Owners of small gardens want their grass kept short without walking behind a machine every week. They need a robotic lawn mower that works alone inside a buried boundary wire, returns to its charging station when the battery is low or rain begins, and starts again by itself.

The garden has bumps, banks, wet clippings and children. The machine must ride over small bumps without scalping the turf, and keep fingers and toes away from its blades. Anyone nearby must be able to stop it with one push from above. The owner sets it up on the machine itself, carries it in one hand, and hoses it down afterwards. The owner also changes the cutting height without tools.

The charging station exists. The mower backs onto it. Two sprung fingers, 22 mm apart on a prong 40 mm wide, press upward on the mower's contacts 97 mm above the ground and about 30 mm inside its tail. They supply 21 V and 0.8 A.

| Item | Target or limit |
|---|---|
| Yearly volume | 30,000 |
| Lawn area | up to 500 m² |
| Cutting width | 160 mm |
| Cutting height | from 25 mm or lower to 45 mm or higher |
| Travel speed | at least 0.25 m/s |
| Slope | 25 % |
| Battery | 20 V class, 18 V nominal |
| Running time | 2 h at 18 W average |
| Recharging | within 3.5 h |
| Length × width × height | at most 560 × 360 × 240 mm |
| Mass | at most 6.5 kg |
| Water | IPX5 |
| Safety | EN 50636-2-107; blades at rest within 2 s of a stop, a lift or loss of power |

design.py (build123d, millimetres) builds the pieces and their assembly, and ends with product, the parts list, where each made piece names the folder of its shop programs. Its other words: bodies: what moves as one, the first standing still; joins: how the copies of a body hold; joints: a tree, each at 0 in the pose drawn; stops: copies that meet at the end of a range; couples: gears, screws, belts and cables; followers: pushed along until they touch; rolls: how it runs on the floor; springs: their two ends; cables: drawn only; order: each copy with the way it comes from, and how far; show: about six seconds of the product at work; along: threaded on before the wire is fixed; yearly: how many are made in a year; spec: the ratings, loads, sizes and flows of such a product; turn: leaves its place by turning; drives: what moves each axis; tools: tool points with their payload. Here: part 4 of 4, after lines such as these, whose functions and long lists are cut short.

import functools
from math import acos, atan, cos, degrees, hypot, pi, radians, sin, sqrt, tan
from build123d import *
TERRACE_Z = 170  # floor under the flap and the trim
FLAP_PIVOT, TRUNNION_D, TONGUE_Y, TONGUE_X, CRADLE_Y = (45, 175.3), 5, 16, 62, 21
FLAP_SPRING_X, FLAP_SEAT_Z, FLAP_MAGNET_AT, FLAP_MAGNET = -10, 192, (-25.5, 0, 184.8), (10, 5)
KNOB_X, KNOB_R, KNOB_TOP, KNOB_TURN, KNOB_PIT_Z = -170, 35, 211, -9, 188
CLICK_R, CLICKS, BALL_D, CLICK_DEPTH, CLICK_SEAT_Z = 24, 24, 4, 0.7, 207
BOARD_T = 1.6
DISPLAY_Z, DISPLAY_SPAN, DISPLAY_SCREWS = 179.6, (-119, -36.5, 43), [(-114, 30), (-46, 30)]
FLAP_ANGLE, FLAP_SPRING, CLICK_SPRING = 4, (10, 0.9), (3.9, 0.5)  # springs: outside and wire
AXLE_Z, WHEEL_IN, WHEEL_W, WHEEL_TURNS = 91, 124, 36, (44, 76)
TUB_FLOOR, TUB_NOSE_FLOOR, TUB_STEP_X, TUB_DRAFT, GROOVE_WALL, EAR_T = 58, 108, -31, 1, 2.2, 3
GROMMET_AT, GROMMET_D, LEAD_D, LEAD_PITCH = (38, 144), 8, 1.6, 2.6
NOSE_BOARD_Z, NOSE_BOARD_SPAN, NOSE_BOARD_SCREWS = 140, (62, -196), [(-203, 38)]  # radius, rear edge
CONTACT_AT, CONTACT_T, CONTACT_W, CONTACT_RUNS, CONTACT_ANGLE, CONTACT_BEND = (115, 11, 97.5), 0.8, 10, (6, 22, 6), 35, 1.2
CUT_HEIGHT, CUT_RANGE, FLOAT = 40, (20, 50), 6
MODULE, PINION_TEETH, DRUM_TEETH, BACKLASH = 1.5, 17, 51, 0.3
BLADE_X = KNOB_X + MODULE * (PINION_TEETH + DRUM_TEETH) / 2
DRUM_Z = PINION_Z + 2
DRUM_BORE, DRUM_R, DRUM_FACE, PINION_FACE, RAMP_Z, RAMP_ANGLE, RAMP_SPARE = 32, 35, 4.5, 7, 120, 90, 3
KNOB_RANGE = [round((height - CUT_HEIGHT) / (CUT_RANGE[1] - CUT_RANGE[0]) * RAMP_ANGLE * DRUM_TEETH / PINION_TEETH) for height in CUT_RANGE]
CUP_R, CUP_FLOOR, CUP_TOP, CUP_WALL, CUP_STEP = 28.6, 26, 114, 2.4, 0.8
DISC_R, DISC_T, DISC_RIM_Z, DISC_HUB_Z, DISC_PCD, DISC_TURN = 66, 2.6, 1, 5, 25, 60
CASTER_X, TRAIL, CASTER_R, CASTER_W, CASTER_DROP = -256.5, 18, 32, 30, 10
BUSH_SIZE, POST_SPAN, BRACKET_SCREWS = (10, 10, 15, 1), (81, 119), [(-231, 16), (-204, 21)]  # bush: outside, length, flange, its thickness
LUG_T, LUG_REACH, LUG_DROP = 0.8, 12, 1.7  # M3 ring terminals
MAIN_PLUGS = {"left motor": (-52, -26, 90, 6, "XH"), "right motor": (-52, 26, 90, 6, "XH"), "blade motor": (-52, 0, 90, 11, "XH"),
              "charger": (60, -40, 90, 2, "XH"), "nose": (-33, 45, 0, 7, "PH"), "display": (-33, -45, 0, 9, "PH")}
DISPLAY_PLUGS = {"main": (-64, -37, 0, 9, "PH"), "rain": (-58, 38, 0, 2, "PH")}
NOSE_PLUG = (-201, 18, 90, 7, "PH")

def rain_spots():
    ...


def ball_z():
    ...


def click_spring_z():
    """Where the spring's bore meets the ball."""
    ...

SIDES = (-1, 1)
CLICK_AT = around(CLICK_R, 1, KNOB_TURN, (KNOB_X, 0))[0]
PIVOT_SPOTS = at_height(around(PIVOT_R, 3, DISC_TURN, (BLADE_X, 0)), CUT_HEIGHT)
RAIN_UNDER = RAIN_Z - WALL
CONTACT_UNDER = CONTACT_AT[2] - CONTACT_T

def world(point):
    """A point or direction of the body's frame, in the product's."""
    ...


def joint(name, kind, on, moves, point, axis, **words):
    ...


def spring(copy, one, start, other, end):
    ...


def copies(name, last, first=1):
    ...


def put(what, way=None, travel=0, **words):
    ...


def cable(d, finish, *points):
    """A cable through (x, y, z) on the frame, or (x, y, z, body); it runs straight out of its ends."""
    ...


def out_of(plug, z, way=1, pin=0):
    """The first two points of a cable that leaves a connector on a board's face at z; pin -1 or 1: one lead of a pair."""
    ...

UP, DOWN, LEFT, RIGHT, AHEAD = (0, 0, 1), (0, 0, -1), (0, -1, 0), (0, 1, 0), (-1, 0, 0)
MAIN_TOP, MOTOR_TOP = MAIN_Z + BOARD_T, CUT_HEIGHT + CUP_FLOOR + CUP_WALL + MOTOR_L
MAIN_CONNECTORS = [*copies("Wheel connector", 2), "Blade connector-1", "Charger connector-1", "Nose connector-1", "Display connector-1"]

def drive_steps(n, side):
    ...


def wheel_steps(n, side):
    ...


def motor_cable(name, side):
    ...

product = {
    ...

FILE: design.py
    "joints": [
        *[joint(f"{name} drive", "hinge", "frame", f"{name} wheel", (0, side * WHEEL_IN, AXLE_Z), LEFT) for name, side in (("left", -1), ("right", 1))],
        joint("height knob", "hinge", "frame", "knob", (KNOB_X, 0, KNOB_PIT_Z), UP, holds_by=["Click ball-1", "Deck-1"], range=KNOB_RANGE),
        joint("click", "slide", "knob", "ball", (*CLICK_AT, ball_z()), UP, range=[0, CLICK_DEPTH]),
        joint("drum", "hinge", "frame", "drum", (BLADE_X, 0, DRUM_Z), UP),
        # The knob sets 20 to 50; above that the cutter only floats over a bump.
        joint("cutting height", "slide", "frame", "cutter", (BLADE_X, 0, RAMP_Z), UP, range=[CUT_RANGE[0] - CUT_HEIGHT, CUT_RANGE[1] + FLOAT - CUT_HEIGHT]),
        joint("blade disc", "hinge", "cutter", "disc", (BLADE_X, 0, CUT_HEIGHT), UP),
        *[joint(f"blade pivot {n}", "hinge", "disc", f"blade {n}", spot, UP) for n, spot in enumerate(PIVOT_SPOTS, 1)],
        joint("caster", "turn-slide", "frame", "fork", (CASTER_X, 0, POST_SPAN[0]), UP,
              range={"slide": [-CASTER_DROP, 0], "turn": [-180, 180]}, holds_by="load", lifted=True),
        joint("caster roll", "hinge", "fork", "caster wheel", (CASTER_X + TRAIL, 0, CASTER_R), LEFT),
        joint("stop", "hinge", "frame", "flap", (FLAP_PIVOT[0], 0, FLAP_PIVOT[1]), LEFT, range=[0, FLAP_ANGLE])],
    "stops": [{"joint": "stop", "at": angle, "between": ["Stop flap-1", "Deck-1"]} for angle in (0, FLAP_ANGLE)]
             + [{"joint": "height knob", "at": angle, "between": ["Knob-1", "Deck-1"]} for angle in KNOB_RANGE]
             + [{"joint": "caster.slide", "at": 0, "between": ["Caster stem-1", "Bush-1"]},
                {"joint": "caster.slide", "at": -CASTER_DROP, "between": ["Stem clip-1", "Bush-2"]}],
    "couples": [{"follows": "drum", "drive": "height knob", "ratio": -PINION_TEETH / DRUM_TEETH, "between": ["Height drum-1", "Pinion shaft-1"]}],
    "followers": [{"joint": "cutting height", "between": ["Motor cup-1", "Height drum-1"], "toward": -1},
                  {"joint": "click", "between": ["Click ball-1", "Deck-1"], "toward": -1}],
    "springs": [spring("Flap spring-1", "frame", (FLAP_SPRING_X, 0, TERRACE_Z), "flap", (FLAP_SPRING_X, 0, FLAP_SEAT_Z)),
                spring("Click spring-1", "ball", (*CLICK_AT, click_spring_z()), "knob", (*CLICK_AT, CLICK_SEAT_Z)),
                spring("Bellows-1", "cutter", (BLADE_X, 0, CUT_HEIGHT + CUP_FLOOR), "frame", (BLADE_X, 0, TUB_NOSE_FLOOR))],
    "rolls": {"along": world(AHEAD), "wheels": [["left drive", "Tyre-1"], ["right drive", "Tyre-2"], ["caster roll", "Caster wheel-1"]]},
    "drives": [*[{"joint": f"{name} drive", "by": [f"Gearmotor-{n}", f"Gearmotor shaft-{n}"], "rated": 1.2, "peak": 2.5, "speed": 180}
                 for n, name in ((1, "left"), (2, "right"))],
               {"joint": "blade disc", "by": ["Blade motor-1", "Blade rotor-1"], "rated": 0.09, "peak": 0.12, "speed": 3200 * 6}],
    "tools": [{"on": "Blade disc-1", "at": world((BLADE_X, 0, CUT_HEIGHT)), "payload_kg": 0}],
    # Rails:
    #   VBAT 15 to 21 V, 7.6 A peak: the battery, by the blade header (plus, thermistor, minus) and an 8 A fuse.
    #   It is charged from the tail's plates by the dock's 21 V, 0.8 A charger, through a current monitor, a transistor and a diode.
    #   The controller turns that transistor on only between 5 and 45 C, and off when the current has fallen to 0.1 A.
    #   VMOT: VBAT behind the stop transistor. A gate turns it on only while the flap is up, the caster is home and the controller asks.
    #   It feeds all three motor drivers.
    #   VLOGIC: VBAT behind the power latch, or the dock. The power key closes the latch and the controller holds it; when off, the pack gives microamps.
    #   +5V, 1 A: step-down converter from VLOGIC, for the brake relays, the blade motor's Hall sensors and the beeper.
    #   +3V3, 0.6 A: regulator, for the controller with its radio, the encoders and both small boards.
    # Brakes: the same gate holds two relays open. When it or the power drops, one shorts the blade motor through 1 ohm a phase
    #   (4.3 A; the disc stands in 1.1 s), and the other shorts both wheel motors.
    # Wheel motors: a DRV8870 each, limited to 1.8 A by a shunt that the controller reads; motor and encoder in one 6-core cable.
    # Blade motor: DRV8308 with six transistors, limited to 3.7 A by a shunt that the controller reads. Phases (two cores each) and
    #   Hall sensors share an 11-core cable that is coiled over the motor for the height travel.
    # Display board: keys, display, both stop sensors and the rain electrodes, by a 9-core cable.
    # Nose board: both boundary coils and both lift sensors, by a 7-core cable.
    # The beeper sounds through the tub's wall and its vent.
    # Collision: the rise of the wheels' current, and the accelerometer on the main board, which also tells tilt and a lift by the tail.
    "cables": [
        motor_cable("left motor", -1), motor_cable("right motor", 1),
        cable(5, "black rubber", *out_of(MAIN_PLUGS["blade motor"], MAIN_TOP), (-57, 6, 170), (-71, 14, 175.8), (-102, 12, 175.8),
              (-120, 7, 169), (-132, -3, 158), (-122, -16, 150), (-105, -7, 145),
              (-107, 11, 142, "cutter"), (-122, 13, MOTOR_TOP + 16, "cutter"), (-132, 4, MOTOR_TOP + 1, "cutter"), (-132, 4, MOTOR_TOP, "cutter")),
        cable(4, "grey plastic", *out_of(MAIN_PLUGS["nose"], MAIN_TOP), (-43, 50, 165), (-70, 54, 158), (-143, 54, 152), (-178, 37, 160), (-193, 23, 161),
              *out_of(NOSE_PLUG, NOSE_BOARD_Z + BOARD_T)[::-1]),
        cable(4, "grey plastic", *out_of(MAIN_PLUGS["display"], MAIN_TOP), (-41, -52, 168), (-64, -57, 172),
              (-98, -56, 168), (-106, -52, 154), (-92, -47, 146), (-72, -40, 154),
              *out_of(DISPLAY_PLUGS["main"], DISPLAY_Z, -1)[::-1]),
        *[cable(LEAD_D, finish, *out_of(MAIN_PLUGS["charger"], MAIN_TOP, pin=side),
                (54, -40 + side, 162 + side), (44, -44, 160 + side), (38, -51, 151 + side),
                *[(GROMMET_AT[0], y, GROMMET_AT[1] + side * LEAD_PITCH / 2) for y in (-58, -61, -65, -69, -73)],
                (44, -82, 132 + side), (66, -76, 116 + side), (88, -50, 106 + side), (90, side * CONTACT_AT[1] - 12, 96.5 + side),
                *[(CONTACT_AT[0] - LUG_REACH - more, side * CONTACT_AT[1], CONTACT_UNDER - LUG_DROP) for more in (1, 0)])
          for side, finish in ((-1, "red plastic"), (1, "black plastic"))],
        *[cable(1.2, "yellow plastic", *[(x + side * (LUG_REACH + more), y, RAIN_UNDER - LUG_DROP) for more in (0, 1)],
                (x + side * 19, y, 181), (x + side * 13, y, 168), (DISPLAY_PLUGS["rain"][0] + side * 5, 43, 162),
                *out_of(DISPLAY_PLUGS["rain"], DISPLAY_Z, -1, side)[::-1])
          for (x, y), side in zip(rain_spots(), SIDES)]],
    "order": [
        put("Chassis-1"), put("Grommet-1", LEFT, 15), put("Vent-1", RIGHT, 15), *drive_steps(1, -1), *drive_steps(2, 1),
        put("Pinion shaft-1", UP, 60), put("Height drum-1", UP, 95),  # in plain view, mark against mark
        {"group": "cutter", "steps": [put("Motor cup-1"), put(copies("Motor O-ring", 4), UP, 90), put(["Blade motor-1", "Blade rotor-1"], UP, 110),
                                      put(copies("Motor screw", 4), DOWN, 30), put("Blade seal-1", DOWN, 25),
                                      put("Disc hub-1", DOWN, 25), put("End screw-1", DOWN, 20),
                                      put("Set screw-1", (cos(radians(DISC_TURN)), sin(radians(DISC_TURN)), 0), 30)]},
        put("@cutter", UP, 165), put("Guide bridge-1", UP, 35), put(copies("Bridge screw", 3), UP, 25), put("Stem O-ring-1", UP, 25),
        put("Bellows-1", DOWN, 70), put("Cable tie-1", in_place="tied"),
        {"group": "bracket", "steps": [put("Caster bracket-1"), put("Bush-1", DOWN, 15), put("Bush-2", UP, 15)]},
        put("@bracket", DOWN, 60), put(copies("Bracket screw", 4), DOWN, 40),
        {"group": "caster", "steps": [put("Caster stem-1"), put("Lift magnet-1", UP, 12), put("Caster fork-1", DOWN, 20),
                                      put("Fork nut-1", DOWN, 55), put("Caster wheel-1", DOWN, 50),
                                      put("Caster axle-1", LEFT, 45), put("Axle clip-1", AHEAD, 20)]},
        put("@caster", DOWN, 75), put("Stem clip-1", AHEAD, 25),
        {"group": "nose board", "steps": [put("Nose board-1"), put("Nose connector-2", UP, 15)]},
        {"group": "main board", "steps": [put("Main board-1"), put(MAIN_CONNECTORS, UP, 15), put("Battery connector-1", DOWN, 15)]},
        put("@nose board", UP, 50), put("@main board", UP, 45), put(copies("Board screw", 8), UP, 50), put("Gasket-1", UP, 30),
        put("Shell-1", UP, 150), put(copies("Shell screw", 6), DOWN, 40), put("Label-1", AHEAD, 20),
        {"group": "tail", "steps": [put("Tail pan-1"), put(copies("Charging plate", 2), DOWN, 55), put(copies("Charging terminal", 2), DOWN, 50),
                                    put(copies("Terminal screw", 2), DOWN, 55)]},
        put("@tail", DOWN, 110), put(copies("Pan screw", 4), DOWN, 85), put("Blade guard-1", DOWN, 155), put(copies("Guard screw", 4), DOWN, 80),
        {"group": "display", "steps": [put("Display board-1"), put([*copies("Key switch", 4), "Display-1"], UP, 15),
                                       put(["Display connector-2", "Rain connector-1"], DOWN, 15), put("Keymat-1", UP, 20)]},
        {"group": "flap", "steps": [put("Stop flap-1"), put("Flap magnet-1", DOWN, 20)]},  # its pole such that the latch allows running at rest
        {"group": "knob", "steps": [put("Knob-1"), put("Click spring-1", DOWN, 25), put("Click ball-1", DOWN, 10)]},
        {"group": "deck", "steps": [put("Deck-1"), put("Lens-1", UP, 15), put("Keypad film-1", UP, 15), put("Rain pad-1", UP, 15),
                                    put(copies("Rain electrode", 2), UP, 20),
                                    put(copies("Rain terminal", 2), DOWN, 40), put(copies("Electrode nut", 2), DOWN, 40),
                                    put("@display", DOWN, 45), put(copies("Display screw", 4), DOWN, 40),
                                    put("Flap spring-1", UP, 35), put("@flap", UP, 40), put(copies("Flap keeper", 2), UP, 35),
                                    put(copies("Keeper screw", 4), UP, 40), put("Drain O-ring-1", DOWN, 35)]},
        put("@deck", UP, 110), put(copies("Deck screw", 8), DOWN, 150),
        put("@knob", UP, 25), put("Knob screw-1", UP, 25), put("Knob cap-1", UP, 12),
        {"group": "trim", "steps": [put("Trim-1"), put("Hoop liner-1", DOWN, 20), put(copies("Liner screw", 3), DOWN, 25), put("Badge panel-1", UP, 35)]},
        put("@trim", UP, 90), put(copies("Trim screw", 10), DOWN, 160),
        put("Shield-1", DOWN, 40), put(copies("Shield screw", 3), DOWN, 30),
        {"group": "disc", "steps": [put("Blade disc-1"), put(copies("Insert", 3), DOWN, 12), put(copies("Blade", 3), DOWN, 10),
                                    put(copies("Blade screw", 3), DOWN, 15)]},
        put("@disc", DOWN, 30), put(copies("Disc screw", 3), DOWN, 25), *wheel_steps(1, -1), *wheel_steps(2, 1),
        {"group": "battery", "steps": [put("Battery-1"), put(copies("Battery pad", 2), UP, 10)]}, put("@battery", DOWN, 85),
        {"group": "hatch", "steps": [put("Battery hatch-1"), put("Hatch seal-1", UP, 10)]}, put("@hatch", DOWN, 20), put(copies("Hatch screw", 4), DOWN, 25)],
    "show": [{"move": {"height knob": -135}, "seconds": 1.2}, {"move": {"blade disc": -720}, "seconds": 0.5},
             {"move": {"roll": 600, "blade disc": -3600}, "seconds": 2.2, "steady": True},
             {"move": {"caster.turn": 60, "blade disc": -4320}, "seconds": 0.6}, {"move": {"stop": FLAP_ANGLE, "blade disc": -4680}, "seconds": 0.5},
             {"move": {"stop": 0, "caster.turn": 0, "height knob": 45}, "seconds": 1.2}],
    # The rating is IPX5, with none for dust
    "spec": {"size": [320, None, 210], "grams": 5500, "volts": 18, "watts": 18, "run_hours": 2, "ip": 5},
}
